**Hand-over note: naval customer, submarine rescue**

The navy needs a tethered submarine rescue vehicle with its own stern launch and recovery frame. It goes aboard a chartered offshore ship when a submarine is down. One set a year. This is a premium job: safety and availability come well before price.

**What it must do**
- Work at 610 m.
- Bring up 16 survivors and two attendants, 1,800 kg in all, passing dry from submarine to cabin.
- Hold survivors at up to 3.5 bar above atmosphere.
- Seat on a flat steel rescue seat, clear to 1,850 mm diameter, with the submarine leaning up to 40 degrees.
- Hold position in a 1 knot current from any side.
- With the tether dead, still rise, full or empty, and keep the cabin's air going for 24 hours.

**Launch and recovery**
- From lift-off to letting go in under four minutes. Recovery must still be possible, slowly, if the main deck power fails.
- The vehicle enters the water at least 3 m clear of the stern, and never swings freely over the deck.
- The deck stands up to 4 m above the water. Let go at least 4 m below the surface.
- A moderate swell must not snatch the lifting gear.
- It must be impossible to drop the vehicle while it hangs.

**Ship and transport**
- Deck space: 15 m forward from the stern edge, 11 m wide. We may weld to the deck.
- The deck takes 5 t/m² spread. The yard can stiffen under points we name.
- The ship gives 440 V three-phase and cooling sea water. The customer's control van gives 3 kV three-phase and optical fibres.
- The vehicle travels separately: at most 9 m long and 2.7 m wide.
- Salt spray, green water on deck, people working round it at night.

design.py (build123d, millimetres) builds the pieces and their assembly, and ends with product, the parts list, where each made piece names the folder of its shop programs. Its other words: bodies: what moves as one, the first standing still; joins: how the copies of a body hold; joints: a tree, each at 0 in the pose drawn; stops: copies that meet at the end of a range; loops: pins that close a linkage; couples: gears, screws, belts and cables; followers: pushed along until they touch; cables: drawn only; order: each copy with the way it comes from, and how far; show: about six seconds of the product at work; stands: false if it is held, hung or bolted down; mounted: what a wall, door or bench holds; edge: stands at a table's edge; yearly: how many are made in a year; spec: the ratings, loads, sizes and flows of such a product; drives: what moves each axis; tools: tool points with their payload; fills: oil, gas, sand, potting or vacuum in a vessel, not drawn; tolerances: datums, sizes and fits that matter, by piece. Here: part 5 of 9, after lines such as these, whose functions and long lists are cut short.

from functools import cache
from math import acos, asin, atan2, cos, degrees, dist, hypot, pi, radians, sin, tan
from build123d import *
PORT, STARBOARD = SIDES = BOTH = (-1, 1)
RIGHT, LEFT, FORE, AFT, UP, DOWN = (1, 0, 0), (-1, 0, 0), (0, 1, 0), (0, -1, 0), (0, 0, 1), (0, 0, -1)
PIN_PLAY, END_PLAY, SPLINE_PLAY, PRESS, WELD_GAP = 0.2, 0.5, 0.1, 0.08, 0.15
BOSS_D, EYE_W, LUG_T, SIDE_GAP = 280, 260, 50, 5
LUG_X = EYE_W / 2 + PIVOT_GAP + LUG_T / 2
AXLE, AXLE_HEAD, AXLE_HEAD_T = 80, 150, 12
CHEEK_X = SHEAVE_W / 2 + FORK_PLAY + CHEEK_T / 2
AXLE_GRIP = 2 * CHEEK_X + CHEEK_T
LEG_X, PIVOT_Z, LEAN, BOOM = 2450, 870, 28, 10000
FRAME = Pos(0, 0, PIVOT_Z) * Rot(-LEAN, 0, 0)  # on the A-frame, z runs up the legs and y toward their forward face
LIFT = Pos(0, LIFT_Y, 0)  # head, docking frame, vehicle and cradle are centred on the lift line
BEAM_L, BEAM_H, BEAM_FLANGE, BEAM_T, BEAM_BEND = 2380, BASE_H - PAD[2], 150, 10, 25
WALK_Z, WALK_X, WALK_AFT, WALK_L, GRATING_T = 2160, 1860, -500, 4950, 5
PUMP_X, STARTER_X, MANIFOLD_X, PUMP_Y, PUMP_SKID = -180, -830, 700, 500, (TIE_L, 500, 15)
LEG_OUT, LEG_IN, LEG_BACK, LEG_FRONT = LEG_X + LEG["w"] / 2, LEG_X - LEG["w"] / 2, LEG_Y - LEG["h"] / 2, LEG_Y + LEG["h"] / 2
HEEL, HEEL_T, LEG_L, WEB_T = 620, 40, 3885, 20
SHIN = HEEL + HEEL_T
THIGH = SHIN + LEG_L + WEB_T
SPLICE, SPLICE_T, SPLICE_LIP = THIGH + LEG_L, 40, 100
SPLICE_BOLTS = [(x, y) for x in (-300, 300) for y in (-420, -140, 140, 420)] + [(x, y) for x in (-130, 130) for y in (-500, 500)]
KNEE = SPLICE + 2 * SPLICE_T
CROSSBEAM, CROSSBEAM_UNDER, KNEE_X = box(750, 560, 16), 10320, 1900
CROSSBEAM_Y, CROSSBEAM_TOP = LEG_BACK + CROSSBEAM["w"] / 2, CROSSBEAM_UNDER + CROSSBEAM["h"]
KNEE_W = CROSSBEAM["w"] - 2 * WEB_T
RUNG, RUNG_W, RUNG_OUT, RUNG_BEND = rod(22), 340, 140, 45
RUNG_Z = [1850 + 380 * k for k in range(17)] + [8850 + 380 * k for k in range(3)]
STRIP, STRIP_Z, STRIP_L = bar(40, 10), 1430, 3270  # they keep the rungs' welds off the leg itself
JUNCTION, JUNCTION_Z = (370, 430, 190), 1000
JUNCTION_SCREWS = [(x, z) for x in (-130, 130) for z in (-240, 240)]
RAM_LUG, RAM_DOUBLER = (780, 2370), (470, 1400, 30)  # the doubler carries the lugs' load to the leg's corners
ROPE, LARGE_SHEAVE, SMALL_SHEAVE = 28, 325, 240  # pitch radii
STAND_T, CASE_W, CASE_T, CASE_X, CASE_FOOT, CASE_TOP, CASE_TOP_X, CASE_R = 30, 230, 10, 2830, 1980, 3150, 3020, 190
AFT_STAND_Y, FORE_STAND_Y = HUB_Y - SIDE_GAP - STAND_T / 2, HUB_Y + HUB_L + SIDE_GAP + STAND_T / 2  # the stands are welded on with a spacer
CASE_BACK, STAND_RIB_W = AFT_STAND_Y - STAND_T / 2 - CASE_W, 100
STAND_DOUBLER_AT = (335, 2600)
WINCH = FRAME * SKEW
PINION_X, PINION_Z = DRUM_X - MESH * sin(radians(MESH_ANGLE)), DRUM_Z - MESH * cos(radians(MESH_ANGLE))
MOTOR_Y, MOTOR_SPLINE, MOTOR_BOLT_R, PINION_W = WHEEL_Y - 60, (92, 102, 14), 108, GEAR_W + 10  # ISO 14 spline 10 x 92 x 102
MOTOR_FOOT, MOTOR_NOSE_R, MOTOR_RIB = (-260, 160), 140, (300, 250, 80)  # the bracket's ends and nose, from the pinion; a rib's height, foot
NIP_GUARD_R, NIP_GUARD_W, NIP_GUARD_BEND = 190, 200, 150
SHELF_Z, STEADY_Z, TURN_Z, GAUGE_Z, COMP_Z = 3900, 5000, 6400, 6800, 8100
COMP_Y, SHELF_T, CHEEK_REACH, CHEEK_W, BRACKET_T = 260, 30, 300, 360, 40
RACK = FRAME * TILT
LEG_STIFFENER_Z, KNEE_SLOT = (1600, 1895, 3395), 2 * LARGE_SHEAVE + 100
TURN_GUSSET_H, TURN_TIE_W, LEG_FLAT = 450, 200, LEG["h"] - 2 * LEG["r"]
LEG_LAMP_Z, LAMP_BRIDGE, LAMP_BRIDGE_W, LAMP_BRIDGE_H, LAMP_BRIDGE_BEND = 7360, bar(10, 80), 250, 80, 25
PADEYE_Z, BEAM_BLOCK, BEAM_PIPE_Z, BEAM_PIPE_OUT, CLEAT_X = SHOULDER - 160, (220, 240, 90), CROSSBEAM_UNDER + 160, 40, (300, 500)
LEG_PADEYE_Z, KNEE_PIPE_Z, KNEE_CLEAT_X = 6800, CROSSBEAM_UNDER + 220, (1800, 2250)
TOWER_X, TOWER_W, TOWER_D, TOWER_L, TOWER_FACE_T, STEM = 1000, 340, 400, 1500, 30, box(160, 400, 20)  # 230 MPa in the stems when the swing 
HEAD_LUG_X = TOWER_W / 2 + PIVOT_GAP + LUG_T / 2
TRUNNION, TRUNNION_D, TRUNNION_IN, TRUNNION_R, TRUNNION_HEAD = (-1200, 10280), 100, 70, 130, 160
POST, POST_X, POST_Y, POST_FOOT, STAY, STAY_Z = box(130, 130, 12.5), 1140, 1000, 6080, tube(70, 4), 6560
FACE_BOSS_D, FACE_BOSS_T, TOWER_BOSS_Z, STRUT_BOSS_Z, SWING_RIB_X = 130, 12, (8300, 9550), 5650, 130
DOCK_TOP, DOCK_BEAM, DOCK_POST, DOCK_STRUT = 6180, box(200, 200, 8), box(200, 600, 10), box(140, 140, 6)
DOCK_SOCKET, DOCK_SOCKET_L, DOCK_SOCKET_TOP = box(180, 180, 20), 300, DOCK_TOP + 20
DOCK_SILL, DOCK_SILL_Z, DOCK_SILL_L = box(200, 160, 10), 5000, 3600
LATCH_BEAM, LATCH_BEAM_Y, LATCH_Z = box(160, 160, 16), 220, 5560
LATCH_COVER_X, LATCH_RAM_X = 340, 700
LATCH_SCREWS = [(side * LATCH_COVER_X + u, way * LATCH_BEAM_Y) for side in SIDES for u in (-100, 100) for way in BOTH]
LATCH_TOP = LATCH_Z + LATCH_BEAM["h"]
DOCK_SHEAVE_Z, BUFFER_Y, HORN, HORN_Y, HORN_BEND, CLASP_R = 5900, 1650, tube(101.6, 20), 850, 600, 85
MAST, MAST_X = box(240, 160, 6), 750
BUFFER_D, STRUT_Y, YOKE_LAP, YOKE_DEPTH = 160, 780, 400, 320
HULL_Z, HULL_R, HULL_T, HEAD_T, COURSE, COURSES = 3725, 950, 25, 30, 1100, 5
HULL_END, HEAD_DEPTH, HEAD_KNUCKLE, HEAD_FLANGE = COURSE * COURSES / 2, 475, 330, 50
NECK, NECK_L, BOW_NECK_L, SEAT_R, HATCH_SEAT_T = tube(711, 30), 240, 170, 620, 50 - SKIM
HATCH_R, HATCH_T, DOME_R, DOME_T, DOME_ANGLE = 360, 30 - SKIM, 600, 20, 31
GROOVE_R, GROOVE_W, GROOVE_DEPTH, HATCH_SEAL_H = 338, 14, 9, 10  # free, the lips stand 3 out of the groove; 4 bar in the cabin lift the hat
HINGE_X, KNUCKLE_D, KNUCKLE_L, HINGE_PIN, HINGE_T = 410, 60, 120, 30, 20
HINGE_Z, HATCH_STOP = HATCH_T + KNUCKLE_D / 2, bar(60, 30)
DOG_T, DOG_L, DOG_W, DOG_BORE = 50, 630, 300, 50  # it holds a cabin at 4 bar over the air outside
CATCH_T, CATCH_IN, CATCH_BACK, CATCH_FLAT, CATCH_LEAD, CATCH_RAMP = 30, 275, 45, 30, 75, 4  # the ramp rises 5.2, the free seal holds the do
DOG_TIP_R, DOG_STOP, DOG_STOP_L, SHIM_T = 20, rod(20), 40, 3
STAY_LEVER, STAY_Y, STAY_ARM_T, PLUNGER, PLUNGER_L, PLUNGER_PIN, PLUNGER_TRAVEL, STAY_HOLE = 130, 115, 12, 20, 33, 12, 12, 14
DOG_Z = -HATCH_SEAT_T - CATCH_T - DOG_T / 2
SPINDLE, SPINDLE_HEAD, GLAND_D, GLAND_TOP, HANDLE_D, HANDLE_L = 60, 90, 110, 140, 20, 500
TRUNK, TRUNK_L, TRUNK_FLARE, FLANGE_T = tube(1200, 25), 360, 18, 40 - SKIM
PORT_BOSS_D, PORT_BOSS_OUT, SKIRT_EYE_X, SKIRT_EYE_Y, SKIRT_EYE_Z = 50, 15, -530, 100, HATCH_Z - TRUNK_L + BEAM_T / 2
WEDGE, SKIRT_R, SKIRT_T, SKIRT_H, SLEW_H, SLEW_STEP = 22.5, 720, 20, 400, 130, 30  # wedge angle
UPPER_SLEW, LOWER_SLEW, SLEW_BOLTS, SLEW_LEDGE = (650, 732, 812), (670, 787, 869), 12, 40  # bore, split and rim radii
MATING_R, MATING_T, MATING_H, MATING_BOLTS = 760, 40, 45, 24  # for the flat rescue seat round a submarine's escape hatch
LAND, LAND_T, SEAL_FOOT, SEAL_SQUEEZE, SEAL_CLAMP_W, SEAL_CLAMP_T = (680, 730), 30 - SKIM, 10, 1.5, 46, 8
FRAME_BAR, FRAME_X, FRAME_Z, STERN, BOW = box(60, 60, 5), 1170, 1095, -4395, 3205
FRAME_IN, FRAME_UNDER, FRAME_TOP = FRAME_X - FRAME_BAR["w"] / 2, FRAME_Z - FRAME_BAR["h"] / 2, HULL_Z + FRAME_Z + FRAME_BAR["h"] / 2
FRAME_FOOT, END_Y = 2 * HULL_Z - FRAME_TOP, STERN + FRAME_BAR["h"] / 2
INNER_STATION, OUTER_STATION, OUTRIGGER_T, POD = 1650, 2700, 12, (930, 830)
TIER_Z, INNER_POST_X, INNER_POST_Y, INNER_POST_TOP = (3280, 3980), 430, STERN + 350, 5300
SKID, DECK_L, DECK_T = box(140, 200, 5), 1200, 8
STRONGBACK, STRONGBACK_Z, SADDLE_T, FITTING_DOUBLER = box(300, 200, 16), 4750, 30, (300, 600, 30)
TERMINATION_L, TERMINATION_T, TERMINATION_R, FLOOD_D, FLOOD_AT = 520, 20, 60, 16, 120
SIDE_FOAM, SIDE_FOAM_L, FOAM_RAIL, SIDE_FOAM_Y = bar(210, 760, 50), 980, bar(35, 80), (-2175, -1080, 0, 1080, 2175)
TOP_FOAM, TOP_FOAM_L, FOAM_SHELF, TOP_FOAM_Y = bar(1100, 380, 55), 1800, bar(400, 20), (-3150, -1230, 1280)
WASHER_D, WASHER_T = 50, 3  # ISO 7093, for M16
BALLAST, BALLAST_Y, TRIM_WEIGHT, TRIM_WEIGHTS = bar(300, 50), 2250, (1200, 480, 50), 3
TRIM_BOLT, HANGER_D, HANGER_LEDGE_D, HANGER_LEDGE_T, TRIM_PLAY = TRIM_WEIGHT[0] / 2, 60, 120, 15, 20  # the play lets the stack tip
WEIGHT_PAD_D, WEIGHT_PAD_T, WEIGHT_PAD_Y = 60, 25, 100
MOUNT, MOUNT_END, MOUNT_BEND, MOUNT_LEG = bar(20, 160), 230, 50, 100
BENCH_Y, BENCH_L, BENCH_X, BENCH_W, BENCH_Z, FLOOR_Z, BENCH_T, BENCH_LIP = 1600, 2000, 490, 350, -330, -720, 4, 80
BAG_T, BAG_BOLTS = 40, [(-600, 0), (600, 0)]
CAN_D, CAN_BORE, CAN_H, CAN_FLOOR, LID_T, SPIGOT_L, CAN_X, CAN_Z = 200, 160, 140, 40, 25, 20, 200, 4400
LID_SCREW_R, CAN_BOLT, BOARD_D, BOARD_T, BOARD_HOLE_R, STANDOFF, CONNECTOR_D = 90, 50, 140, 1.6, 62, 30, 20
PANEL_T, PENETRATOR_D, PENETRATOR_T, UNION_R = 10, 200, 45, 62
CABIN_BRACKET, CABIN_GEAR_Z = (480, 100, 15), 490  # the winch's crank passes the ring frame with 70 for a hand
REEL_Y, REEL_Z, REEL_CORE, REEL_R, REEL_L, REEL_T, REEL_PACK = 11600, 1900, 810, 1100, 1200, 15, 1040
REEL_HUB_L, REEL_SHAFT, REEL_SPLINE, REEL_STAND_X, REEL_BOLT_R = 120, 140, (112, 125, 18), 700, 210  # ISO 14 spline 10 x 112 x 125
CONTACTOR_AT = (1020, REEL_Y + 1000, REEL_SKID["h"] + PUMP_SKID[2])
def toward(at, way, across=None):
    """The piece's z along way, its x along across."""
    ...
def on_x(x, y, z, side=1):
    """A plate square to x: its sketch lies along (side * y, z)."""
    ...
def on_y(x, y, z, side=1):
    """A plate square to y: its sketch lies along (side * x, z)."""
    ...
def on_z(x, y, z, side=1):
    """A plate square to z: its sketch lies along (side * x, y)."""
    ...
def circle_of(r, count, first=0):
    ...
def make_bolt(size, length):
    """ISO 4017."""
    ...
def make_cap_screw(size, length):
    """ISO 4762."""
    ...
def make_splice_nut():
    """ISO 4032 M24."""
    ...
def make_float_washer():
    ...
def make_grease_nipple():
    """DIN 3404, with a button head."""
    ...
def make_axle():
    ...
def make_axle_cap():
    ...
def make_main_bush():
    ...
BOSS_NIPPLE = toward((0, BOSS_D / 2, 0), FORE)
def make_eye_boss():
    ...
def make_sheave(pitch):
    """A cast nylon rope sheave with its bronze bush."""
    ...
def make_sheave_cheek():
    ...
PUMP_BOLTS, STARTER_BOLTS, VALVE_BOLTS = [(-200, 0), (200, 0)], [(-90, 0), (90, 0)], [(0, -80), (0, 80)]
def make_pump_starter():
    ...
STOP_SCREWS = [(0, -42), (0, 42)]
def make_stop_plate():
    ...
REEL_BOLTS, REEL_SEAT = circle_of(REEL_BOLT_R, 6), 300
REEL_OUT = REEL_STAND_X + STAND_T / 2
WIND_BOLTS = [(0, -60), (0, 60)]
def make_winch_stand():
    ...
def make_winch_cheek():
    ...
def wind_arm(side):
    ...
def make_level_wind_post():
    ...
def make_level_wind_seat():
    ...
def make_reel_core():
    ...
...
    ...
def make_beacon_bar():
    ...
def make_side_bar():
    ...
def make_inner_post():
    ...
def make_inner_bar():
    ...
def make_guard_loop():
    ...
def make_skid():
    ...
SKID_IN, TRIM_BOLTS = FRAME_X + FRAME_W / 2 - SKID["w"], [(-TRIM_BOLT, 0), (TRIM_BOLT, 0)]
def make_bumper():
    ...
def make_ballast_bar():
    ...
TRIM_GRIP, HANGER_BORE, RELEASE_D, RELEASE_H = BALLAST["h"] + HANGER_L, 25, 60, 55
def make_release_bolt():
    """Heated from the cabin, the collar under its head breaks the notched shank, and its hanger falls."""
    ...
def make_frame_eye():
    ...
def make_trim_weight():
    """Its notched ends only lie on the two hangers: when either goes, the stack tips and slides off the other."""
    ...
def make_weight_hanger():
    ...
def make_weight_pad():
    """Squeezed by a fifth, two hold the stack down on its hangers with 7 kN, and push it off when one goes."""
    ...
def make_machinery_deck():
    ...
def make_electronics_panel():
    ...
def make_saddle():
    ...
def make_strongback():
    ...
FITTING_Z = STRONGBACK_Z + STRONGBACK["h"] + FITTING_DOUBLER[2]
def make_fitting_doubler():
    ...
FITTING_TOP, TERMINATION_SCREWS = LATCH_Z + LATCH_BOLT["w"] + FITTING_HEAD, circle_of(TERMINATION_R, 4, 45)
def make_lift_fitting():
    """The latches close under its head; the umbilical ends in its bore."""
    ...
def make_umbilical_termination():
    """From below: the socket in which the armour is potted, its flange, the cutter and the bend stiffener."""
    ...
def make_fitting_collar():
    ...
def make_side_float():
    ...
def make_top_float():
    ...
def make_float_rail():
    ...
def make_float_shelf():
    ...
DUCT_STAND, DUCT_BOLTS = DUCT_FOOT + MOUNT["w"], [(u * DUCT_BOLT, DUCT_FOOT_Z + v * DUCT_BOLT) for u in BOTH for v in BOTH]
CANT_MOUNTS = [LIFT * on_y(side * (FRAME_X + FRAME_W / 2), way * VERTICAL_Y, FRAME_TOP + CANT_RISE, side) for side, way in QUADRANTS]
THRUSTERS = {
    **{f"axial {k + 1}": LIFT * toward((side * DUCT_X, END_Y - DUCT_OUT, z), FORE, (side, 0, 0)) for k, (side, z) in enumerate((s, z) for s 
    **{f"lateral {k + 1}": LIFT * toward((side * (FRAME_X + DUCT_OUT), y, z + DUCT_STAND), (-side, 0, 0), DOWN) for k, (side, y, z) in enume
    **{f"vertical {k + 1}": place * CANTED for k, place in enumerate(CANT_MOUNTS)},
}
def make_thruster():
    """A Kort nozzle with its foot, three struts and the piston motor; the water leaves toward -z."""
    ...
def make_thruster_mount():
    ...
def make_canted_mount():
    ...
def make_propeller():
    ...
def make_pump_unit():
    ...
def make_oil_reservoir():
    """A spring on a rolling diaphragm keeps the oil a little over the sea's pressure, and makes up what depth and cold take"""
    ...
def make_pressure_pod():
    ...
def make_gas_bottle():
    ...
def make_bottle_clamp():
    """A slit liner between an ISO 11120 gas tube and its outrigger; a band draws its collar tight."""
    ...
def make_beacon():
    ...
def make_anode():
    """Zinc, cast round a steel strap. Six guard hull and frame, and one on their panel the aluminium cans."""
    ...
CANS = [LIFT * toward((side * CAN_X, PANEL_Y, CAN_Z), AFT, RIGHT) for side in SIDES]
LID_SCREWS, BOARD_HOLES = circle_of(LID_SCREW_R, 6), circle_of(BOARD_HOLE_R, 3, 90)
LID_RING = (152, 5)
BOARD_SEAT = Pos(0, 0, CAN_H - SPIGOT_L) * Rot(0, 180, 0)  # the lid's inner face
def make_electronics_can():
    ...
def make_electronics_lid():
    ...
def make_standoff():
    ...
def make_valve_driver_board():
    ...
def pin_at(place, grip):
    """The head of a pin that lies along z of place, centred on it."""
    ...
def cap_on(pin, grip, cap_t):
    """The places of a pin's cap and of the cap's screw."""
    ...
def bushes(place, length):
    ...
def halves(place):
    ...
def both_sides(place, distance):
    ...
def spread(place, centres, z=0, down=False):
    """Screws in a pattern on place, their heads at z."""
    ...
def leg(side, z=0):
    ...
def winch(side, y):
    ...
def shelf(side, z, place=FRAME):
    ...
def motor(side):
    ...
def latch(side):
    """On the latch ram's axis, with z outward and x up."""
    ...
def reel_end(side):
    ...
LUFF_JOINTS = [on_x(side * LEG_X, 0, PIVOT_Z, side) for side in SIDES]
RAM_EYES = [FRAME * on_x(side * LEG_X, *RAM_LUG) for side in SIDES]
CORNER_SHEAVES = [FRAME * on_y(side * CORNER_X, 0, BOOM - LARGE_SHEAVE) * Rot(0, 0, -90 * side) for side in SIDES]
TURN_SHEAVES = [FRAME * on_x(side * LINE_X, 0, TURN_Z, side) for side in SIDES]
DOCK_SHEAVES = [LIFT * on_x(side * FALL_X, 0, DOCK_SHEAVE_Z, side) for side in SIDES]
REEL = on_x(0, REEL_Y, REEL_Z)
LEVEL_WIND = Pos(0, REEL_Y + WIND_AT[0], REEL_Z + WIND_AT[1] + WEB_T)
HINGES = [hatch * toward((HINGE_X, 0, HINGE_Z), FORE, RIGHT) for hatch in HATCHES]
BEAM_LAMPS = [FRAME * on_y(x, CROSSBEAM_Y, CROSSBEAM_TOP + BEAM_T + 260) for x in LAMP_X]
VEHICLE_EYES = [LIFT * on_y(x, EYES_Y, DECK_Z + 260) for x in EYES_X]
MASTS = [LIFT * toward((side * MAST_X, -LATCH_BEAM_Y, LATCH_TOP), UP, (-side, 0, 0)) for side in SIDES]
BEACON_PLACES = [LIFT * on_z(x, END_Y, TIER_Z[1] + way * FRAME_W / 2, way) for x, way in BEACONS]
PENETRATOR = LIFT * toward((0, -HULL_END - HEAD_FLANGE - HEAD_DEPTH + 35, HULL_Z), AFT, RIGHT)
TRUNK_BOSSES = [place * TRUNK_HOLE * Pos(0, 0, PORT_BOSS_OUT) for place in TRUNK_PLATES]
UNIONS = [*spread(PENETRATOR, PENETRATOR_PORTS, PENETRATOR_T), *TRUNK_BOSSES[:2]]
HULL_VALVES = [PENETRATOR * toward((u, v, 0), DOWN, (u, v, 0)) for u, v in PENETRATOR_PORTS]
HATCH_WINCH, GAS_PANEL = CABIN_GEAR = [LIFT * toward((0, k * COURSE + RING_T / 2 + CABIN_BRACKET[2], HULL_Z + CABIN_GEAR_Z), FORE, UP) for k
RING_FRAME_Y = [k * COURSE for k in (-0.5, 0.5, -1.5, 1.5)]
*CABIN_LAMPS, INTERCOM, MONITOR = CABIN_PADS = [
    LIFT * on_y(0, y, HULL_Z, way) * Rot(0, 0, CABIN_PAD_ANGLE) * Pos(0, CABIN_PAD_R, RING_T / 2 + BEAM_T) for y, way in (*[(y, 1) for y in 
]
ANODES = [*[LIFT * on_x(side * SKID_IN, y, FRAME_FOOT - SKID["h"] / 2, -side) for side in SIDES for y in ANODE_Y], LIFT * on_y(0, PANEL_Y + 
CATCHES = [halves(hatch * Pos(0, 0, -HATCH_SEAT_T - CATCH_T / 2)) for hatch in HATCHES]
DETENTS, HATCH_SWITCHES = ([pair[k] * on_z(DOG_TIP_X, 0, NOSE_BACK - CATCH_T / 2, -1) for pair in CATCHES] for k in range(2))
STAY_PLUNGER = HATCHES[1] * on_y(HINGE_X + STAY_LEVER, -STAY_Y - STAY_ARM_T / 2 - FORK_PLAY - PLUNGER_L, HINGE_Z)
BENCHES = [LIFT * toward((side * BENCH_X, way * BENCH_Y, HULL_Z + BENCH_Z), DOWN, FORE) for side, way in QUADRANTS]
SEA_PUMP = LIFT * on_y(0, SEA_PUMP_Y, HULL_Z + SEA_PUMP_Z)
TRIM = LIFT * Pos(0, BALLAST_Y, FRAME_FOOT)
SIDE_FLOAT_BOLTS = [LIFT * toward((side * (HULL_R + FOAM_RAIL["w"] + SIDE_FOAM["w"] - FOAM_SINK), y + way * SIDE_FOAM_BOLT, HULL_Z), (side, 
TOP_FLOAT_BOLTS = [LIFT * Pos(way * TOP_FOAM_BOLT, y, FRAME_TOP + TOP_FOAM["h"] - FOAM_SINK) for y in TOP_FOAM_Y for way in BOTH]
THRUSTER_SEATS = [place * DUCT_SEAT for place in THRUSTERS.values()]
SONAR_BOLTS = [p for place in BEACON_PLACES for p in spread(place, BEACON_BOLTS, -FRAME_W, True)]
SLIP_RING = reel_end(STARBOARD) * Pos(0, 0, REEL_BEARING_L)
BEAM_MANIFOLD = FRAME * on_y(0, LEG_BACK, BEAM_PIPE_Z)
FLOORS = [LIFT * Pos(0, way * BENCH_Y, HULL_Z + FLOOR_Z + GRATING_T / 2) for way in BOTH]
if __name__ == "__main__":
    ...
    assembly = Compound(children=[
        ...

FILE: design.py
        *[REEL * Pos(0, 0, side * REEL_STAND_X) * make_winch_stand() for side in SIDES],  # Winch stand
        *[REEL * Pos(0, 0, side * REEL_STAND_X) * make_winch_cheek() for side in SIDES],  # Winch cheek
        *[wind_arm(side)[0] * make_level_wind_post() for side in SIDES],  # Level wind post
        *[LEVEL_WIND * on_z(side * REEL_STAND_X, 0, -WEB_T / 2, side) * make_level_wind_seat() for side in SIDES],  # Level wind seat
        *[REEL * Rot(0, 0, 120 * k) * make_reel_core() for k in range(3)],  # Reel core
        *[p * make_reel_flange() for end in both_sides(REEL, (REEL_L + REEL_T) / 2) for p in halves(end)],  # Reel flange
        *[reel_end(side) * Pos(0, 0, REEL_L / 2 - REEL_HUB_L / 2 - REEL_OUT) * make_reel_hub() for side in SIDES],  # Reel hub
        REEL * Pos(0, 0, -REEL_L / 2) * make_umbilical_coil(),  # Umbilical coil
        reel_end(PORT) * make_reel_drive_case(),  # Reel drive
        reel_end(PORT) * make_reel_shaft(),  # Reel drive shaft
        reel_end(STARBOARD) * make_reel_bearing(),  # Reel bearing
        reel_end(STARBOARD) * make_reel_stub_shaft(),  # Reel stub shaft
        SLIP_RING * make_slip_ring_case(),  # Slip ring
        SLIP_RING * make_slip_ring_rotor(),  # Slip ring rotor
        *[p * make_cap_screw(12, 40) for p in spread(SLIP_RING, SLIP_SCREWS, 20)],  # Slip ring screw
        Pos(CONTACTOR_AT) * Pos(0, 0, -PUMP_SKID[2] / 2) * make_contactor_shelf(),  # Contactor shelf

        Pos(CONTACTOR_AT) * make_pump_starter(),  # Umbilical contactor
        *[p * make_bolt(16, 45) for p in spread(Pos(CONTACTOR_AT), STARTER_BOLTS, -PUMP_SKID[2], True)],  # Pump bolt
        *[p * make_cap_screw(20, 55) for side in SIDES for p in spread(reel_end(side), REEL_BOLTS, 30)],  # Reel screw
        LEVEL_WIND * make_level_wind_rail(),  # Level wind rail
        LEVEL_WIND * make_level_wind_carriage(),  # Level wind carriage
        *[p * make_bolt(16, 40) for side in SIDES for p in spread(LEVEL_WIND * Pos(side * (REEL_STAND_X + 95), 0, 0), WIND_BOLTS, 20)],  # Level wind bolt
        hull_plate(*KEEL_PLATE) * make_keel_plate(),  # Keel plate
        *[hull_plate(*where) * make_hull_plate() for where in sorted(HULL_PLATES, key=lambda where: abs(where[0])) if where != KEEL_PLATE],  # Hull plate
        *[p * make_ring_frame() for y in RING_FRAME_Y for p in halves(LIFT * on_y(0, y, HULL_Z))],  # Ring frame
        *[LIFT * on_y(0, way * BENCH_Y + v, HULL_Z) * make_cabin_frame() for way in BOTH for v in (-850, 850)],  # Cabin frame
        *[place * make_bench() for place in BENCHES],  # Bench
        *[place * Rot(180, 0, 0) * make_water_bag() for place in BENCHES],  # Water bag
        *[p * make_bolt(12, 25) for place in BENCHES for p in spread(place, BAG_BOLTS, BENCH_T)],  # Water bag bolt
        *[place * Pos(0, 0, -CABIN_BRACKET[2] / 2) * make_cabin_bracket() for place in CABIN_GEAR],  # Cabin bracket
        HATCH_WINCH * make_hatch_winch(),  # Hatch winch
        GAS_PANEL * make_gas_panel(),  # Gas panel
        *[p * make_cap_screw(8, 16) for place in CABIN_GEAR for p in spread(place, GEAR_SCREWS, GEAR_BASE_T)],  # Cabin screw
        *[place * Pos(0, 0, -BEAM_T / 2) * make_stop_plate() for place in CABIN_PADS],  # Cabin pad
        *[place * make_cabin_lamp() for place in CABIN_LAMPS],  # Cabin lamp
        INTERCOM * make_intercom(),  # Intercom
        MONITOR * make_atmosphere_monitor(),  # Atmosphere monitor
        *[p * make_cap_screw(6, 12) for place in CABIN_PADS for p in spread(place, STOP_SCREWS, 4)],  # Pad screw
        FLOORS[0] * make_cabin_floor(),  # Cabin floor
        FLOORS[1] * make_cabin_floor(),  # Cabin floor
        *[FLOORS[0] * Pos(0, y + 100, GRATING_T / 2) * make_scrubber() for y in SCRUBBER_Y],  # Scrubber
        *[p * make_bolt(12, 25) for y in SCRUBBER_Y for p in spread(FLOORS[0] * Pos(0, y + 100, 0), SCRUBBER_BOLTS, -GRATING_T / 2, True)],  # Scrubber bolt
        LIFT * toward((0, -HULL_END, HULL_Z), AFT) * make_aft_head(),  # Aft head
        LIFT * toward((0, HULL_END, HULL_Z), FORE) * make_bow_head(),  # Bow head
        PENETRATOR * make_penetrator(),  # Penetrator
        HATCHES[0] * Pos(0, 0, -HATCH_SEAT_T - NECK_L) * make_floor_neck(),  # Floor neck
        HATCHES[1] * Pos(0, 0, -HATCH_SEAT_T - BOW_NECK_L) * make_bow_neck(),  # Bow neck
        *[hatch * Pos(0, 0, -HATCH_SEAT_T / 2) * make_hatch_seat() for hatch in HATCHES],  # Hatch seat
        *[p * make_trunk_collar() for p in halves(LIFT * Pos(0, 0, COLLAR_Z) * Rot(0, 0, 90))],  # Trunk collar
        *[p * make_hatch_catch() for pair in CATCHES for p in pair],  # Hatch catch
        *[p * on_z(DOG_TIP_X, -DOG_STOP_Y, -CATCH_T / 2, -1) * make_dog_stop() for pair in CATCHES for p in pair],  # Dog stop
        *[place * make_detent() for place in DETENTS],  # Detent
        *[place * Pos(0, 0, BALL_Z) * make_detent_ball() for place in DETENTS],  # Detent ball
        *[place * make_hatch_switch() for place in HATCH_SWITCHES],  # Hatch switch
        HATCHES[1] * on_y(HINGE_X, -STAY_Y, HINGE_Z) * make_stay_arm(),  # Stay arm
        STAY_PLUNGER * Pos(0, 0, -STAND_T / 2) * make_stay_lug(),  # Stay lug
        STAY_PLUNGER * make_stay_plunger(),  # Stay plunger
        STAY_PLUNGER * make_stay_pin(),  # Stay pin
        *[hatch * on_y(HINGE_X, way * (HINGE_GRIP - HINGE_T) / 2, HINGE_Z) * make_hatch_lug() for hatch in HATCHES for way in BOTH],  # Hatch lug
        *[hatch * toward((HINGE_X, -KNUCKLE_L / 2 - END_PLAY, HINGE_Z + 51), FORE, RIGHT) * make_hatch_stop() for hatch in HATCHES],  # Hatch stop
        *[hatch * Pos(0, 0, HATCH_T / 2) * make_hatch_ring() for hatch in HATCHES],  # Hatch ring
        *[hatch * Pos(0, 0, DOME_Z) * make_hatch_dome() for hatch in HATCHES],  # Hatch dome
        *[hinge * Pos(0, 0, -KNUCKLE_L / 2) * make_hatch_knuckle() for hinge in HINGES],  # Hatch knuckle
        *[hatch * Pos(0, 0, GLAND_FOOT + SHIM_T) * make_hatch_gland() for hatch in HATCHES],  # Hatch gland
        *[hatch * make_hatch_spindle() for hatch in HATCHES],  # Hatch spindle
        *[hatch * Pos(0, 0, z) * make_o_ring(*SPINDLE_RING) for hatch in HATCHES for z in SPINDLE_RING_Z],  # Spindle O-ring
        *[hatch * Pos(0, 0, z + SHIM_T / 2) * make_dog_shim() for hatch in HATCHES for z in (GLAND_TOP - SHIM_T, DOG_BACK + DOG_T)],  # Dog shim
        *[hatch * toward((0, 0, HANDLE_Z), FORE) * make_hatch_handle() for hatch in HATCHES],  # Hatch handle
        *[hatch * Pos(0, 0, DOG_Z) * make_hatch_dog() for hatch in HATCHES],  # Hatch dog
        *[hatch * KEYWAY * make_dog_key() for hatch in HATCHES],  # Dog key
        *[hatch * on_z(0, 0, DOG_BACK, -1) * make_dog_nut() for hatch in HATCHES],  # Dog nut
        *[hatch * Pos(0, 0, DOG_BACK) * make_dog_grip() for hatch in HATCHES],  # Dog grip
        *[hatch * Pos(0, 0, GROOVE_DEPTH) * make_hatch_seal() for hatch in HATCHES],  # Hatch seal
        *[pin_at(hinge, HINGE_GRIP) * make_hatch_pin() for hinge in HINGES],  # Hatch pin
        *[cap_on(pin_at(hinge, HINGE_GRIP), HINGE_GRIP, 8)[0] * make_hatch_pin_cap() for hinge in HINGES],  # Hatch pin cap
        *[cap_on(pin_at(hinge, HINGE_GRIP), HINGE_GRIP, 8)[1] * make_bolt(12, 25) for hinge in HINGES],  # Hatch pin bolt
        *[place * make_trunk_plate() for place in TRUNK_PLATES],  # Trunk plate
        *[p * make_trunk_flange() for p in halves(UPPER_JOINT * Pos(0, 0, FLANGE_T / 2))],  # Trunk flange
        *[place * make_union_boss() for place in TRUNK_BOSSES[:2]],  # Union boss
        TRUNK_BOSSES[2] * make_connector_boss(),  # Connector boss
        LIFT * Pos(0, 0, SKIRT_EYE_Z) * make_trunk_shelf(),  # Trunk shelf
        *[LIFT * on_y(0, k * COURSE / 2, HULL_Z) * make_saddle() for k in (-1, 0, 1)],  # Saddle
        LIFT * toward((0, COURSE / 2 + 100, STRONGBACK_Z + STRONGBACK["h"] / 2), AFT, RIGHT) * make_strongback(),  # Strongback
        LIFT * Pos(0, 0, FITTING_Z - FITTING_DOUBLER[2] / 2) * make_fitting_doubler(),  # Fitting doubler
        LIFT * Pos(0, 0, FITTING_Z) * make_fitting_collar(),  # Fitting collar
        LIFT * Pos(0, 0, FITTING_Z) * make_lift_fitting(),  # Lift fitting
        LIFT * Pos(0, 0, FITTING_TOP) * make_umbilical_termination(),  # Umbilical termination
        *[p * make_cap_screw(12, 40) for p in spread(LIFT, TERMINATION_SCREWS, FITTING_TOP + TERMINATION_T)],  # Termination screw
        *[LIFT * toward((side * (HULL_R + FOAM_RAIL["w"] / 2), -OUTER_STATION, HULL_Z), FORE, (side, 0, 0)) * make_float_rail() for side in SIDES],  # Float rail
        *[quadrant(side, level, y) * make_outrigger() for side, level in QUADRANTS for y in STATIONS],  # Outrigger
        *[LIFT * Pos(side * FRAME_X, y, HULL_Z - FRAME_UNDER) * make_frame_post() for side in SIDES for y in (*STATIONS, BOW - FRAME_W / 2)],  # Frame post
        *[LIFT * toward((side * FRAME_X, STERN + k * RAIL_L, HULL_Z - FRAME_Z), FORE, RIGHT) * make_bottom_rail() for side in SIDES for k in range(2)],  # Bottom rail
        *[LIFT * toward((side * FRAME_X, STERN, HULL_Z + FRAME_Z), FORE, RIGHT) * make_bottom_rail() for side in SIDES],  # Aft top rail
        *[LIFT * toward((side * FRAME_X, STERN + RAIL_L, HULL_Z + FRAME_Z), FORE, RIGHT) * make_bottom_rail() for side in SIDES],  # Fore top rail
        *[LIFT * Pos(side * FRAME_X, END_Y, HULL_Z - FRAME_UNDER) * make_frame_post() for side in SIDES],  # Thruster post
        *[LIFT * toward((side * FRAME_X, STERN + FRAME_W, TIER_Z[0]), FORE, RIGHT) * make_side_bar() for side in SIDES],  # Side bar
        *[LIFT * toward((-FRAME_IN, y, z), RIGHT, FORE) * make_cross_bar() for y, z in [(y, HULL_Z + way * FRAME_Z) for y in (END_Y, BOW - FRAME_W / 2) for way in BOTH] + [(END_Y, TIER_Z[0]), (INNER_POST_Y - FRAME_W, HULL_Z + FRAME_Z)]],  # Cross bar
        LIFT * toward((-FRAME_IN, END_Y, TIER_Z[1]), RIGHT, FORE) * make_beacon_bar(),  # Beacon bar
        *[place * Pos(0, 0, -FRAME_W) * make_frame_sleeve() for place in SONAR_BOLTS],  # Frame sleeve
        *[place * Pos(0, 0, MOUNT["w"] / 2) * make_thruster_mount() for place in THRUSTER_SEATS[: -len(CANT_MOUNTS)]],  # Thruster mount
        *[place * make_canted_mount() for place in CANT_MOUNTS],  # Canted mount
        *[LIFT * on_y(side * x, END_Y, z) * make_frame_eye() for x, z in ((FRAME_X, FRAME_TOP), (FRAME_IN - 50, FRAME_FOOT + FRAME_W)) for side in SIDES],  # Frame eye
        *[LIFT * toward((side * (FRAME_X + FRAME_W / 2 - SKID["w"] / 2), STERN + k * RAIL_L, FRAME_FOOT - SKID["h"] / 2), FORE, RIGHT) * make_skid() for side in SIDES for k in range(2)],  # Skid
        *[LIFT * toward((-SKID_IN, y, FRAME_FOOT - SKID["h"] / 2), RIGHT, FORE) * make_bumper() for y in (STERN + SKID["w"] / 2, STERN + DECK_L, BOW - SKID["w"] / 2)],  # Bumper
        TRIM * toward((-SKID_IN, 0, -BALLAST["h"] / 2), RIGHT, FORE) * make_ballast_bar(),  # Ballast bar
        SEA_PUMP * Pos(0, 0, -OUTRIGGER_T / 2) * make_pump_hanger(),  # Pump hanger
        LIFT * Pos(0, STERN + FRAME_W + DECK_L / 2, DECK_Z - DECK_T / 2) * make_machinery_deck(),  # Machinery deck
        *[LIFT * Pos(side * INNER_POST_X, INNER_POST_Y, DECK_Z) * make_inner_post() for side in SIDES],  # Inner post
        *[LIFT * toward((FRAME_W / 2 - INNER_POST_X, INNER_POST_Y, z), RIGHT, FORE) * make_inner_bar() for z in (3620, 3840, 4130, 4700, 5020)],  # Inner bar
        LIFT * on_y(0, PANEL_Y + PANEL_T / 2, CAN_Z) * make_electronics_panel(),  # Electronics panel
        *[place * make_anode() for place in ANODES],  # Anode
        LIFT * Pos(BEACONS[1][0] - 20, END_Y, TIER_Z[1] + FRAME_W / 2) * make_guard_loop(),  # Guard loop
        *[place * make_lamp_bracket() for place in VEHICLE_EYES],  # Camera bracket
        *[LIFT * Pos(0, y, FRAME_TOP - FOAM_SHELF["h"] / 2) * make_float_shelf() for y in TOP_FOAM_Y],  # Float shelf
        UPPER_JOINT * make_upper_slew_drive(),  # Upper slew drive
        UPPER_JOINT * make_upper_slew_ring(),  # Upper slew ring
        *[p * make_cap_screw(20, 130) for p in spread(UPPER_JOINT, circle_of(slew_circles(UPPER_SLEW)[0], SLEW_BOLTS, 180 / SLEW_BOLTS), -SLEW_RING_H, True)],  # Inner slew screw
        LIFT * toward((0, 0, SKIRT_TOP), DOWN, RIGHT) * make_tall_wedge_shell(),  # Tall wedge shell
        LIFT * toward((0, 0, SKIRT_TOP), DOWN, LEFT) * make_short_wedge_shell(),  # Short wedge shell
        *[p * make_crown_flange() for p in halves(LIFT * Pos(0, 0, SKIRT_TOP + FLANGE_T / 2))],  # Crown flange
        *[p * make_upper_wedge_flange() for p in halves(WEDGE_FACE * Pos(0, 0, -FLANGE_T / 2))],  # Upper wedge flange
        *[p * make_cap_screw(20, 110) for p in spread(UPPER_JOINT, circle_of(slew_circles(UPPER_SLEW)[1], SLEW_BOLTS, 180 / SLEW_BOLTS), -SLEW_STEP - SLEW_SINK)],  # Outer slew screw
        LOWER_JOINT * make_lower_slew_drive(),  # Lower slew drive
        LOWER_JOINT * make_lower_slew_ring(),  # Lower slew ring
        *[p * make_cap_screw(20, 130) for p in spread(LOWER_JOINT, circle_of(slew_circles(LOWER_SLEW)[0], SLEW_BOLTS, 180 / SLEW_BOLTS), -SLEW_RING_H, True)],  # Inner slew screw
        SKIRT_FOOT * Rot(0, 0, 180) * make_tall_wedge_shell(),  # Tall wedge shell
        SKIRT_FOOT * make_short_wedge_shell(),  # Short wedge shell
        *[p * make_lower_wedge_flange() for p in halves(WEDGE_FACE * Pos(0, 0, -1.5 * FLANGE_T - SLEW_H))],  # Lower wedge flange
        *[p * make_mating_flange() for p in halves(SKIRT_FOOT * Pos(0, 0, -MATING_T / 2))],  # Mating flange
        *[p * make_mating_land() for p in halves(SKIRT_FOOT * Pos(0, 0, -MATING_T - LAND_T / 2) * Rot(0, 0, 90))],  # Mating land
        SKIRT_FOOT * Pos(0, 0, -MATING_T) * make_mating_seal(),  # Mating seal
        *[p * make_seal_clamp() for p in halves(SEAL_FACE * Pos(0, 0, -SEAL_CLAMP_T / 2))],  # Seal clamp
        *[p * make_bolt(12, 35) for p in spread(SEAL_FACE, SEAL_BOLTS, -SEAL_CLAMP_T, True)],  # Seal bolt
        *[p * make_cap_screw(20, 110) for p in spread(LOWER_JOINT, circle_of(slew_circles(LOWER_SLEW)[1], SLEW_BOLTS, 180 / SLEW_BOLTS), -SLEW_STEP - SLEW_SINK)],  # Outer slew screw
        *[LIFT * toward((side * POD[0], 0, HULL_Z + level * POD[1]), FORE) * make_gas_bottle() for side, level in QUADRANTS],  # Gas bottle
        *[LIFT * toward((side * POD[0], way * (INNER_STATION + OUTRIGGER_T / 2), HULL_Z + level * POD[1]), (0, way, 0), UP) * make_bottle_clamp() for side, level in QUADRANTS for way in BOTH],  # Bottle clamp
        *[place * make_pump_unit() for place in PUMP_PODS],  # Pump unit
        *[place * make_pressure_pod() for place in TRANSFORMER_PODS],  # Transformer
        *[place * make_pressure_pod() for place in BATTERY_PODS],  # Battery pod
        *[p * make_bolt(16, 40) for place in (*PUMP_PODS, *TRANSFORMER_PODS, *BATTERY_PODS) for p in spread(place, POD_BOLTS, -OUTRIGGER_T, True)],  # Pod bolt
        *[LIFT * Pos(x, y, DECK_Z) * make_valve_block() for x, y in VALVE_PACK_AT],  # Valve pack
        *[p * make_bolt(16, 40) for x, y in VALVE_PACK_AT for p in spread(LIFT * Pos(x, y, 0), VALVE_BOLTS, FRAME_FOOT, True)],  # Valve pack bolt
        *[LIFT * Pos(side * RESERVOIR_X, RESERVOIR_Y, DECK_Z) * make_oil_reservoir() for side in SIDES],  # Oil reservoir
        *[p * make_bolt(16, 40) for side in SIDES for p in spread(LIFT * Pos(side * RESERVOIR_X, RESERVOIR_Y, 0), RESERVOIR_BOLTS, FRAME_FOOT, True)],  # Reservoir bolt
        *[can * Pos(0, 0, CAN_H) * make_electronics_lid() for can in CANS],  # Electronics lid
        *[can * Pos(0, 0, CAN_H - 11) * make_o_ring(*LID_RING) for can in CANS],  # Lid O-ring
        *[can * Pos(0, 0, CAN_H + LID_T) * make_connector() for can in CANS],  # Connector
        *[p * make_standoff() for can in CANS for p in spread(can * BOARD_SEAT, BOARD_HOLES)],  # Standoff
        *[can * BOARD_SEAT * Pos(0, 0, STANDOFF) * make_valve_driver_board() for can in CANS],  # Valve driver board
        *[p * make_cap_screw(3, 8) for can in CANS for p in spread(can * BOARD_SEAT, BOARD_HOLES, STANDOFF + BOARD_T)],  # Board screw
        *[can * make_electronics_can() for can in CANS],  # Electronics can
        *[p * make_cap_screw(8, 40) for can in CANS for p in spread(can, LID_SCREWS, CAN_H + LID_T)],  # Lid screw
        *[p * make_bolt(12, 30) for can in CANS for p in spread(can, [(-CAN_BOLT, 0), (CAN_BOLT, 0)], -PANEL_T, True)],  # Can bolt
        PENETRATOR * Pos(0, 0, PENETRATOR_T) * make_connector(),  # Connector
        TRUNK_BOSSES[2] * make_connector(),  # Connector
        *[place * make_gas_reducer() for place in UNIONS[:2]],  # Gas reducer
        *[place * make_hull_union() for place in UNIONS[2:]],  # Hull union
        *[place * make_hull_valve() for place in HULL_VALVES],  # Hull valve
        SEA_PUMP * make_dewatering_pump(),  # Dewatering pump
        *[p * make_bolt(16, 40) for p in spread(SEA_PUMP, SEA_PUMP_BOLTS, -OUTRIGGER_T, True)],  # Pod bolt

        *[TRIM * Pos(0, 0, -BALLAST["h"] - TRIM_PLAY - (k + 0.5) * TRIM_WEIGHT[2]) * make_trim_weight() for k in range(TRIM_WEIGHTS)],  # Trim weight
        *[p * make_weight_hanger() for p in spread(TRIM, TRIM_BOLTS, -TRIM_GRIP)],  # Weight hanger
        *[TRIM * Pos(0, way * WEIGHT_PAD_Y, -BALLAST["h"] - WEIGHT_PAD_T / 2) * make_weight_pad() for way in BOTH],  # Weight pad
        *[p * make_release_bolt() for p in spread(TRIM, TRIM_BOLTS)],  # Release bolt
        *[p * make_splice_nut() for p in spread(TRIM, TRIM_BOLTS, -TRIM_GRIP, True)],  # Release nut
        VEHICLE_EYES[0] * Pos(0, 0, BEAM_T / 2) * make_camera(),  # Camera
        *[place * Pos(0, 0, BEAM_T / 2) * make_lamp() for place in VEHICLE_EYES[1:]],  # Lamp
        *[p * make_bolt(12, 30) for place in VEHICLE_EYES for p in spread(place, LAMP_BOLTS, -BEAM_T / 2, True)],  # Lamp bolt
        *[place * make_beacon() for place in BEACON_PLACES],  # Sonar
        *[place * make_bolt(12, 80) for place in SONAR_BOLTS],  # Sonar bolt
        *[place * make_thruster() for place in THRUSTERS.values()],  # Thruster
        *[place * make_propeller() for place in THRUSTERS.values()],  # Propeller
        *[p * make_bolt(12, 40) for place in THRUSTER_SEATS for p in spread(place, DUCT_BOLTS, MOUNT["w"])],  # Thruster bolt
        *[LIFT * toward((side * (HULL_R + FOAM_RAIL["w"] + SIDE_FOAM["w"] / 2), y - SIDE_FOAM_L / 2, HULL_Z), FORE, (side, 0, 0)) * make_side_float() for side in SIDES for y in SIDE_FOAM_Y],  # Side float
        *[place * Pos(0, 0, WASHER_T / 2) * make_float_washer() for place in SIDE_FLOAT_BOLTS],  # Float washer
        *[place * Pos(0, 0, WASHER_T) * make_bolt(16, 200) for place in SIDE_FLOAT_BOLTS],  # Side float bolt
        *[LIFT * toward((-TOP_FOAM_L / 2, y, FRAME_TOP + TOP_FOAM["h"] / 2), RIGHT, FORE) * make_top_float() for y in TOP_FOAM_Y],  # Top float
        *[place * Pos(0, 0, WASHER_T / 2) * make_float_washer() for place in TOP_FLOAT_BOLTS],  # Float washer
        *[place * Pos(0, 0, WASHER_T) * make_bolt(16, 370) for place in TOP_FLOAT_BOLTS],  # Top float bolt
        *[LIFT * toward((side * POST_X, DOCK_SILL_L / 2, DOCK_SILL_Z + DOCK_SILL["h"] / 2), AFT, RIGHT) * make_dock_sill() for side in SIDES],  # Dock sill
        *[LIFT * Pos(side * POST_X, 0, DOCK_FLOOR) * make_dock_post() for side in SIDES],  # Dock post
        *[LIFT * Pos(side * POST_X, way * STRUT_Y, DOCK_FLOOR) * make_dock_strut() for side, way in QUADRANTS],  # Dock strut
        *[LIFT * toward((side * POST_X, -DOCK_BEAM_L / 2, DOCK_TOP - DOCK_BEAM["h"] / 2), FORE, RIGHT) * make_dock_beam() for side in SIDES],  # Dock beam
        *[LIFT * on_y(side * POST_X, way * (DOCK_BEAM_L + WEB_T) / 2, DOCK_TOP - DOCK_BEAM["h"] / 2) * make_dock_beam_end() for side, way in QUADRANTS],  # Dock beam end
        *[LIFT * Pos(side * POST_X, way * POST_Y, DOCK_SOCKET_TOP - DOCK_SOCKET_L) * make_dock_socket() for side, way in QUADRANTS],  # Dock socket
        *[LIFT * toward((-DOCK_IN, way * LATCH_BEAM_Y, LATCH_Z + LATCH_BEAM["h"] / 2), RIGHT, FORE) * make_latch_beam() for way in BOTH],  # Latch beam
        LIFT * Pos(0, 0, LATCH_Z - BRACKET_T / 2) * make_latch_floor(),  # Latch floor
        *[LIFT * on_z(side * DOCK_OUT, 0, DOCK_BRACKET_TOP - BRACKET_T / 2, side) * make_dock_sheave_bracket() for side in SIDES],  # Dock sheave bracket
        *[LIFT * on_y(side * DOCK_OUT, way * (DOCK_POST["h"] + WEB_T) / 2, LATCH_Z, side) * make_dock_yoke() for side, way in QUADRANTS],  # Dock yoke
        LIFT * Pos(0, 0, LATCH_Z - BRACKET_T) * make_fairlead_throat(),  # Fairlead throat
        LIFT * Pos(0, 0, LATCH_Z - BRACKET_T) * make_fairlead_flare(),  # Fairlead flare
        LIFT * Pos(0, 0, LATCH_Z - BRACKET_T) * make_fairlead_mouth(),  # Fairlead mouth
        *[LIFT * on_y(side * POST_X, -STRUT_Y - (DOCK_STRUT["h"] + FACE_BOSS_T) / 2, STRUT_BOSS_Z) * make_face_boss() for side in SIDES],  # Face boss
        *[p * make_sheave_cheek() for place in DOCK_SHEAVES for p in both_sides(place, CHEEK_X)],  # Sheave cheek
        *[LIFT * toward((side * (DOCK_OUT + HORN["d"] / 2), way * HORN_Y, DOCK_FLOOR), UP, (side, 0, 0)) * make_guide_horn() for side, way in QUADRANTS],  # Guide horn
        *[LIFT * toward((side * (DOCK_OUT + HORN["d"] / 2), way * HORN_Y, z), (0, 0, side * way), (side, 0, 0)) * make_horn_clasp() for side, way in QUADRANTS for z in (DOCK_SILL_Z - WEB_T / 2, DOCK_FLOOR + WEB_T / 2)],  # Horn clasp
        *[LIFT * Pos(side * POST_X, way * BUFFER_Y, DOCK_SILL_Z - WEB_T / 2) * make_buffer_pad() for side, way in QUADRANTS],  # Buffer pad
        *[place * make_camera_mast() for place in MASTS],  # Camera mast
        *[place * toward((MAST["w"] / 2, 0, 350), RIGHT) * make_camera() for place in MASTS],  # Camera
        *[place * toward((MAST["w"] / 2 - MAST["wall"], 0, 350), LEFT) * make_bolt(12, 25) for place in MASTS],  # Camera bolt
        *[LIFT * Pos(side * POST_X, way * BUFFER_Y, DOCK_SILL_Z - WEB_T) * make_dock_buffer() for side, way in QUADRANTS],  # Dock buffer
        *[latch(side) * make_latch_ram_barrel() for side in SIDES],  # Latch ram
        *[latch(side) * make_latch_ram_rod() for side in SIDES],  # Latch ram rod
        *[LIFT * toward((side * LATCH_TAIL, 0, LATCH_AXIS), (-side, 0, 0), UP) * make_latch_bolt() for side in SIDES],  # Latch bolt
        *[p * make_bolt(16, 65) for side in SIDES for p in spread(LIFT * Pos(side * LATCH_RAM_X, 0, 0), LATCH_RAM_BOLTS, LATCH_Z - BRACKET_T, True)],  # Latch ram bolt
        LIFT * Pos(0, 0, LATCH_TOP + WEB_T / 2) * make_latch_cover(),  # Latch cover
        *[p * make_bolt(16, 40) for p in spread(LIFT, LATCH_SCREWS, LATCH_TOP + WEB_T)],  # Latch cover bolt
        *[place * make_sheave(SMALL_SHEAVE) for place in DOCK_SHEAVES],  # Dock sheave
        *[pin_at(place, AXLE_GRIP) * make_axle() for place in DOCK_SHEAVES],  # Axle
        *[cap_on(pin_at(place, AXLE_GRIP), AXLE_GRIP, AXLE_HEAD_T)[0] * make_axle_cap() for place in DOCK_SHEAVES],  # Axle cap
        *[cap_on(pin_at(place, AXLE_GRIP), AXLE_GRIP, AXLE_HEAD_T)[1] * make_bolt(16, 40) for place in DOCK_SHEAVES],  # Axle bolt
        *[leg(side, SHIN) * make_leg_shin() for side in SIDES],  # Leg shin
        *[leg(side, z) * make_leg_stiffener() for side in SIDES for z in LEG_STIFFENER_Z],  # Leg stiffener
        *[leg(side, THIGH - WEB_T / 2) * make_leg_diaphragm() for side in SIDES],  # Leg diaphragm
        *[leg(side, THIGH) * make_leg_thigh() for side in SIDES],  # Leg thigh
        *[leg(side, SPLICE + SPLICE_T / 2) * make_splice_flange() for side in SIDES],  # Splice flange
        *[leg(side, HEEL + HEEL_T / 2) * make_heel_plate() for side in SIDES],  # Heel plate
        *[p * make_heel_cheek() for side in SIDES for p in both_sides(FRAME * on_x(side * LEG_X, 0, 0), (EYE_W - LUG_T) / 2)],  # Heel cheek
        *[joint * make_eye_boss() for joint in LUFF_JOINTS],  # Eye boss
        *[FRAME * on_y(side * LEG_X + way * EYE_W / 2, y, HEEL, way) * make_heel_rib() for side in SIDES for way in BOTH for y in (-200, 250)],  # Heel rib
        *[FRAME * on_y(side * LEG_X, LEG_FRONT + RAM_DOUBLER[2] / 2, RAM_LUG[1] + 20) * make_ram_doubler() for side in SIDES],  # Ram doubler
        *[p * make_ram_lug() for place in RAM_EYES for p in both_sides(place, LUG_X)],  # Ram lug
        *[FRAME * Pos(side * LEG_X + way * RUNG_W / 2, LEG_BACK - STRIP["h"] / 2, STRIP_Z + k * STRIP_L) * make_ladder_strip() for side, way in QUADRANTS for k in range(2)],  # Ladder strip
        *[FRAME * Pos(side * LEG_X, LEG_BACK - STRIP["h"], z) * make_rung() for side in SIDES for z in RUNG_Z if z < SPLICE],  # Rung
        *[winch(side, AFT_STAND_Y) * make_aft_winch_stand() for side in SIDES],  # Aft winch stand
        *[FRAME * on_x(side * (LEG_OUT + RAM_DOUBLER[2] / 2), *STAND_DOUBLER_AT) * make_ram_doubler() for side in SIDES],  # Ram doubler
        *[winch(side, FORE_STAND_Y) * make_fore_winch_stand() for side in SIDES],  # Fore winch stand
        *[WINCH * on_x(side * (CASE_X - WEB_T / 2), CASE_BACK + CASE_W / 2, (CASE_FOOT + CASE_TOP) / 2) * make_stand_back() for side in SIDES],  # Stand back
        *[WINCH * Pos(side * (CASE_X - WEB_T + LEG_OUT) / 2, CASE_BACK + CASE_W - STAND_RIB_W / 2, CASE_FOOT + 60 + 350 * k) * make_stand_rib() for side in SIDES for k in range(4)],  # Stand rib
        *[winch(side, CASE_BACK + CASE_W / 2) * make_stand_rim() for side in SIDES],  # Stand rim
        *[winch(side, CASE_BACK + 25) * make_stand_face() for side in SIDES],  # Stand face
        *[WINCH * on_y(side * PINION_X, MOTOR_Y + STAND_T / 2, PINION_Z, side) * make_motor_bracket() for side in SIDES],  # Motor bracket
        *[shelf(side, PINION_Z + way * (MOTOR_FOOT[1] - WEB_T / 2), WINCH) * Pos(0, MOTOR_Y, 0) * make_motor_rib() for side, way in QUADRANTS],  # Motor rib
        *[WINCH * on_y(side * PINION_X, MOTOR_Y + STAND_T + SIDE_GAP + NIP_GUARD_W / 2, PINION_Z, side) * make_gear_guard() for side in SIDES],  # Gear guard
        *[shelf(side, SHELF_Z, RACK) * make_compensator_shelf() for side in SIDES],  # Compensator shelf
        *[shelf(side, STEADY_Z + WEB_T / 2, RACK) * make_compensator_steady() for side in SIDES],  # Compensator steady
        *[RACK * on_y(side * LEG_OUT, -225, COMP_FOOT, side) * make_accumulator_rack() for side in SIDES],  # Accumulator rack
        *[shelf(side, TURN_UNDER + BRACKET_T / 2) * make_turn_bracket() for side in SIDES],  # Turn bracket
        *[FRAME * on_y(side * LEG_OUT, way * CHEEK_W / 2, TURN_UNDER, side) * make_shelf_gusset() for side, way in QUADRANTS],  # Shelf gusset
        *[shelf(side, TURN_UNDER - TURN_GUSSET_H - STAND_T / 2) * make_turn_bracket_tie() for side in SIDES],  # Turn bracket tie
        *[RACK * on_y(side * LEG_OUT, y, SHELF_Z - SHELF_T / 2, side) * make_compensator_gusset() for side in SIDES for y in COMP_GUSSET_Y],  # Compensator gusset
        *[p * make_sheave_cheek() for place in TURN_SHEAVES for p in both_sides(place, CHEEK_X)],  # Sheave cheek
        *[shelf(side, GAUGE_Z - WEB_T / 2) * make_gauge_bracket() for side in SIDES],  # Gauge bracket
        *[p * make_main_bush() for joint in LUFF_JOINTS for p in bushes(joint, EYE_W)],  # Main bush
        *[joint * BOSS_NIPPLE * make_grease_nipple() for joint in LUFF_JOINTS],  # Grease nipple
        FRAME * toward((WEB_T - KNEE_X, CROSSBEAM_Y, CROSSBEAM_UNDER + CROSSBEAM["h"] / 2), RIGHT, FORE) * make_crossbeam(),  # Crossbeam
        *[FRAME * on_x(side * (TOWER_X + way * HEAD_LUG_X), CROSSBEAM_Y, CROSSBEAM_UNDER + CROSSBEAM["h"] / 2) * make_crossbeam_stiffener() for side, way in QUADRANTS],  # Crossbeam stiffener
        *[FRAME * on_x(side * (KNEE_X - WEB_T / 2), CROSSBEAM_Y, CROSSBEAM_UNDER + CROSSBEAM["h"] / 2) * make_crossbeam_diaphragm() for side in SIDES],  # Crossbeam diaphragm
        *[FRAME * on_y(side * LEG_X, CROSSBEAM_Y + way * (KNEE_W + WEB_T) / 2, KNEE, side) * make_knee_face() for side, way in QUADRANTS],  # Knee face
        *[knee_wall("inner", side)[0] * make_knee_inner_wall() for side in SIDES],  # Knee inner wall
        *[FRAME * Pos(side * LEG_X, CROSSBEAM_Y, BOOM - LARGE_SHEAVE + way * (KNEE_SLOT + WEB_T) / 2) * make_knee_stiffener() for side, way in QUADRANTS],  # Knee stiffener
        *[knee_wall("haunch", side)[0] * make_knee_haunch() for side in SIDES],  # Knee haunch
        *[knee_wall("outer", side)[0] * make_knee_outer_wall() for side in SIDES],  # Knee outer wall
        *[knee_wall("top", side)[0] * make_knee_top() for side in SIDES],  # Knee top
        *[knee_wall("slope", side)[0] * make_knee_slope() for side in SIDES],  # Knee slope
        *[leg(side, KNEE - SPLICE_T / 2) * make_splice_flange() for side in SIDES],  # Splice flange
        *[p * make_corner_cheek() for place in CORNER_SHEAVES for p in both_sides(place, CHEEK_X)],  # Corner cheek
        *[FRAME * on_x(side * TOWER_X + way * HEAD_LUG_X, 0, BOOM) * make_head_lug() for side, way in QUADRANTS],  # Head lug
        *[FRAME * on_x(side * TOWER_X + way * HEAD_LUG_X, *TRUNNION) * make_trunnion_arm() for side, way in QUADRANTS],  # Trunnion arm
        *[FRAME * Pos(side * LEG_X, LEG_BACK, z) * make_rung() for side in SIDES for z in RUNG_Z if z > SPLICE],  # Rung
        FRAME * Pos(0, LEG_BACK + 250, CROSSBEAM_TOP + BEAM_T / 2) * make_lamp_deck(),  # Lamp deck
        FRAME * Pos(0, LEG_BACK + 80, CROSSBEAM_TOP + BEAM_T) * make_beam_rail(),  # Beam rail
        *[place * make_lamp_bracket() for place in BEAM_LAMPS],  # Lamp bracket
        FRAME * Pos(-LEG_X, LEG_BACK, LEG_LAMP_Z) * make_lamp_bridge(),  # Lamp bridge
        *[FRAME * on_y(side * LEG_OUT, CROSSBEAM_Y, PADEYE_Z, side) * make_padeye() for side in SIDES],  # Padeye
        *[FRAME * on_x(side * (LEG_IN + 60), LEG_FRONT, LEG_PADEYE_Z) * make_padeye() for side in SIDES],  # Padeye
        *[FRAME * on_x(side * x, LEG_BACK, BEAM_PIPE_Z, PORT) * make_pipe_cleat() for side in SIDES for x in CLEAT_X],  # Pipe cleat
        *[FRAME * on_x(side * x, LEG_BACK, KNEE_PIPE_Z, PORT) * make_pipe_cleat() for side in SIDES for x in KNEE_CLEAT_X],  # Pipe cleat
        BEAM_MANIFOLD * make_beam_manifold(),  # Beam manifold
        *[p * make_cap_screw(12, 40) for p in spread(BEAM_MANIFOLD, BEAM_BLOCK_SCREWS, 25)],  # Manifold screw
        *[p * make_bolt(24, 110) for side in SIDES for p in spread(leg(side), SPLICE_BOLTS, KNEE)],  # Splice bolt
        *[p * make_splice_nut() for side in SIDES for p in spread(leg(side), SPLICE_BOLTS, SPLICE, True)],  # Splice nut
        *[place * Pos(0, 0, BEAM_T / 2) * make_lamp() for place in BEAM_LAMPS],  # Lamp
        *[p * make_bolt(12, 30) for place in BEAM_LAMPS for p in spread(place, LAMP_BOLTS, -BEAM_T / 2, True)],  # Lamp bolt
        *[FRAME * on_y(side * LEG_X, LEG_BACK, JUNCTION_Z) * make_junction_box() for side in SIDES],  # Junction box
        *[p * make_cap_screw(12, 25) for side in SIDES for p in spread(FRAME * on_y(side * LEG_X, LEG_BACK, JUNCTION_Z), JUNCTION_SCREWS, 8)],  # Junction screw
        *[motor(side) * make_winch_drive_case() for side in SIDES],  # Winch drive
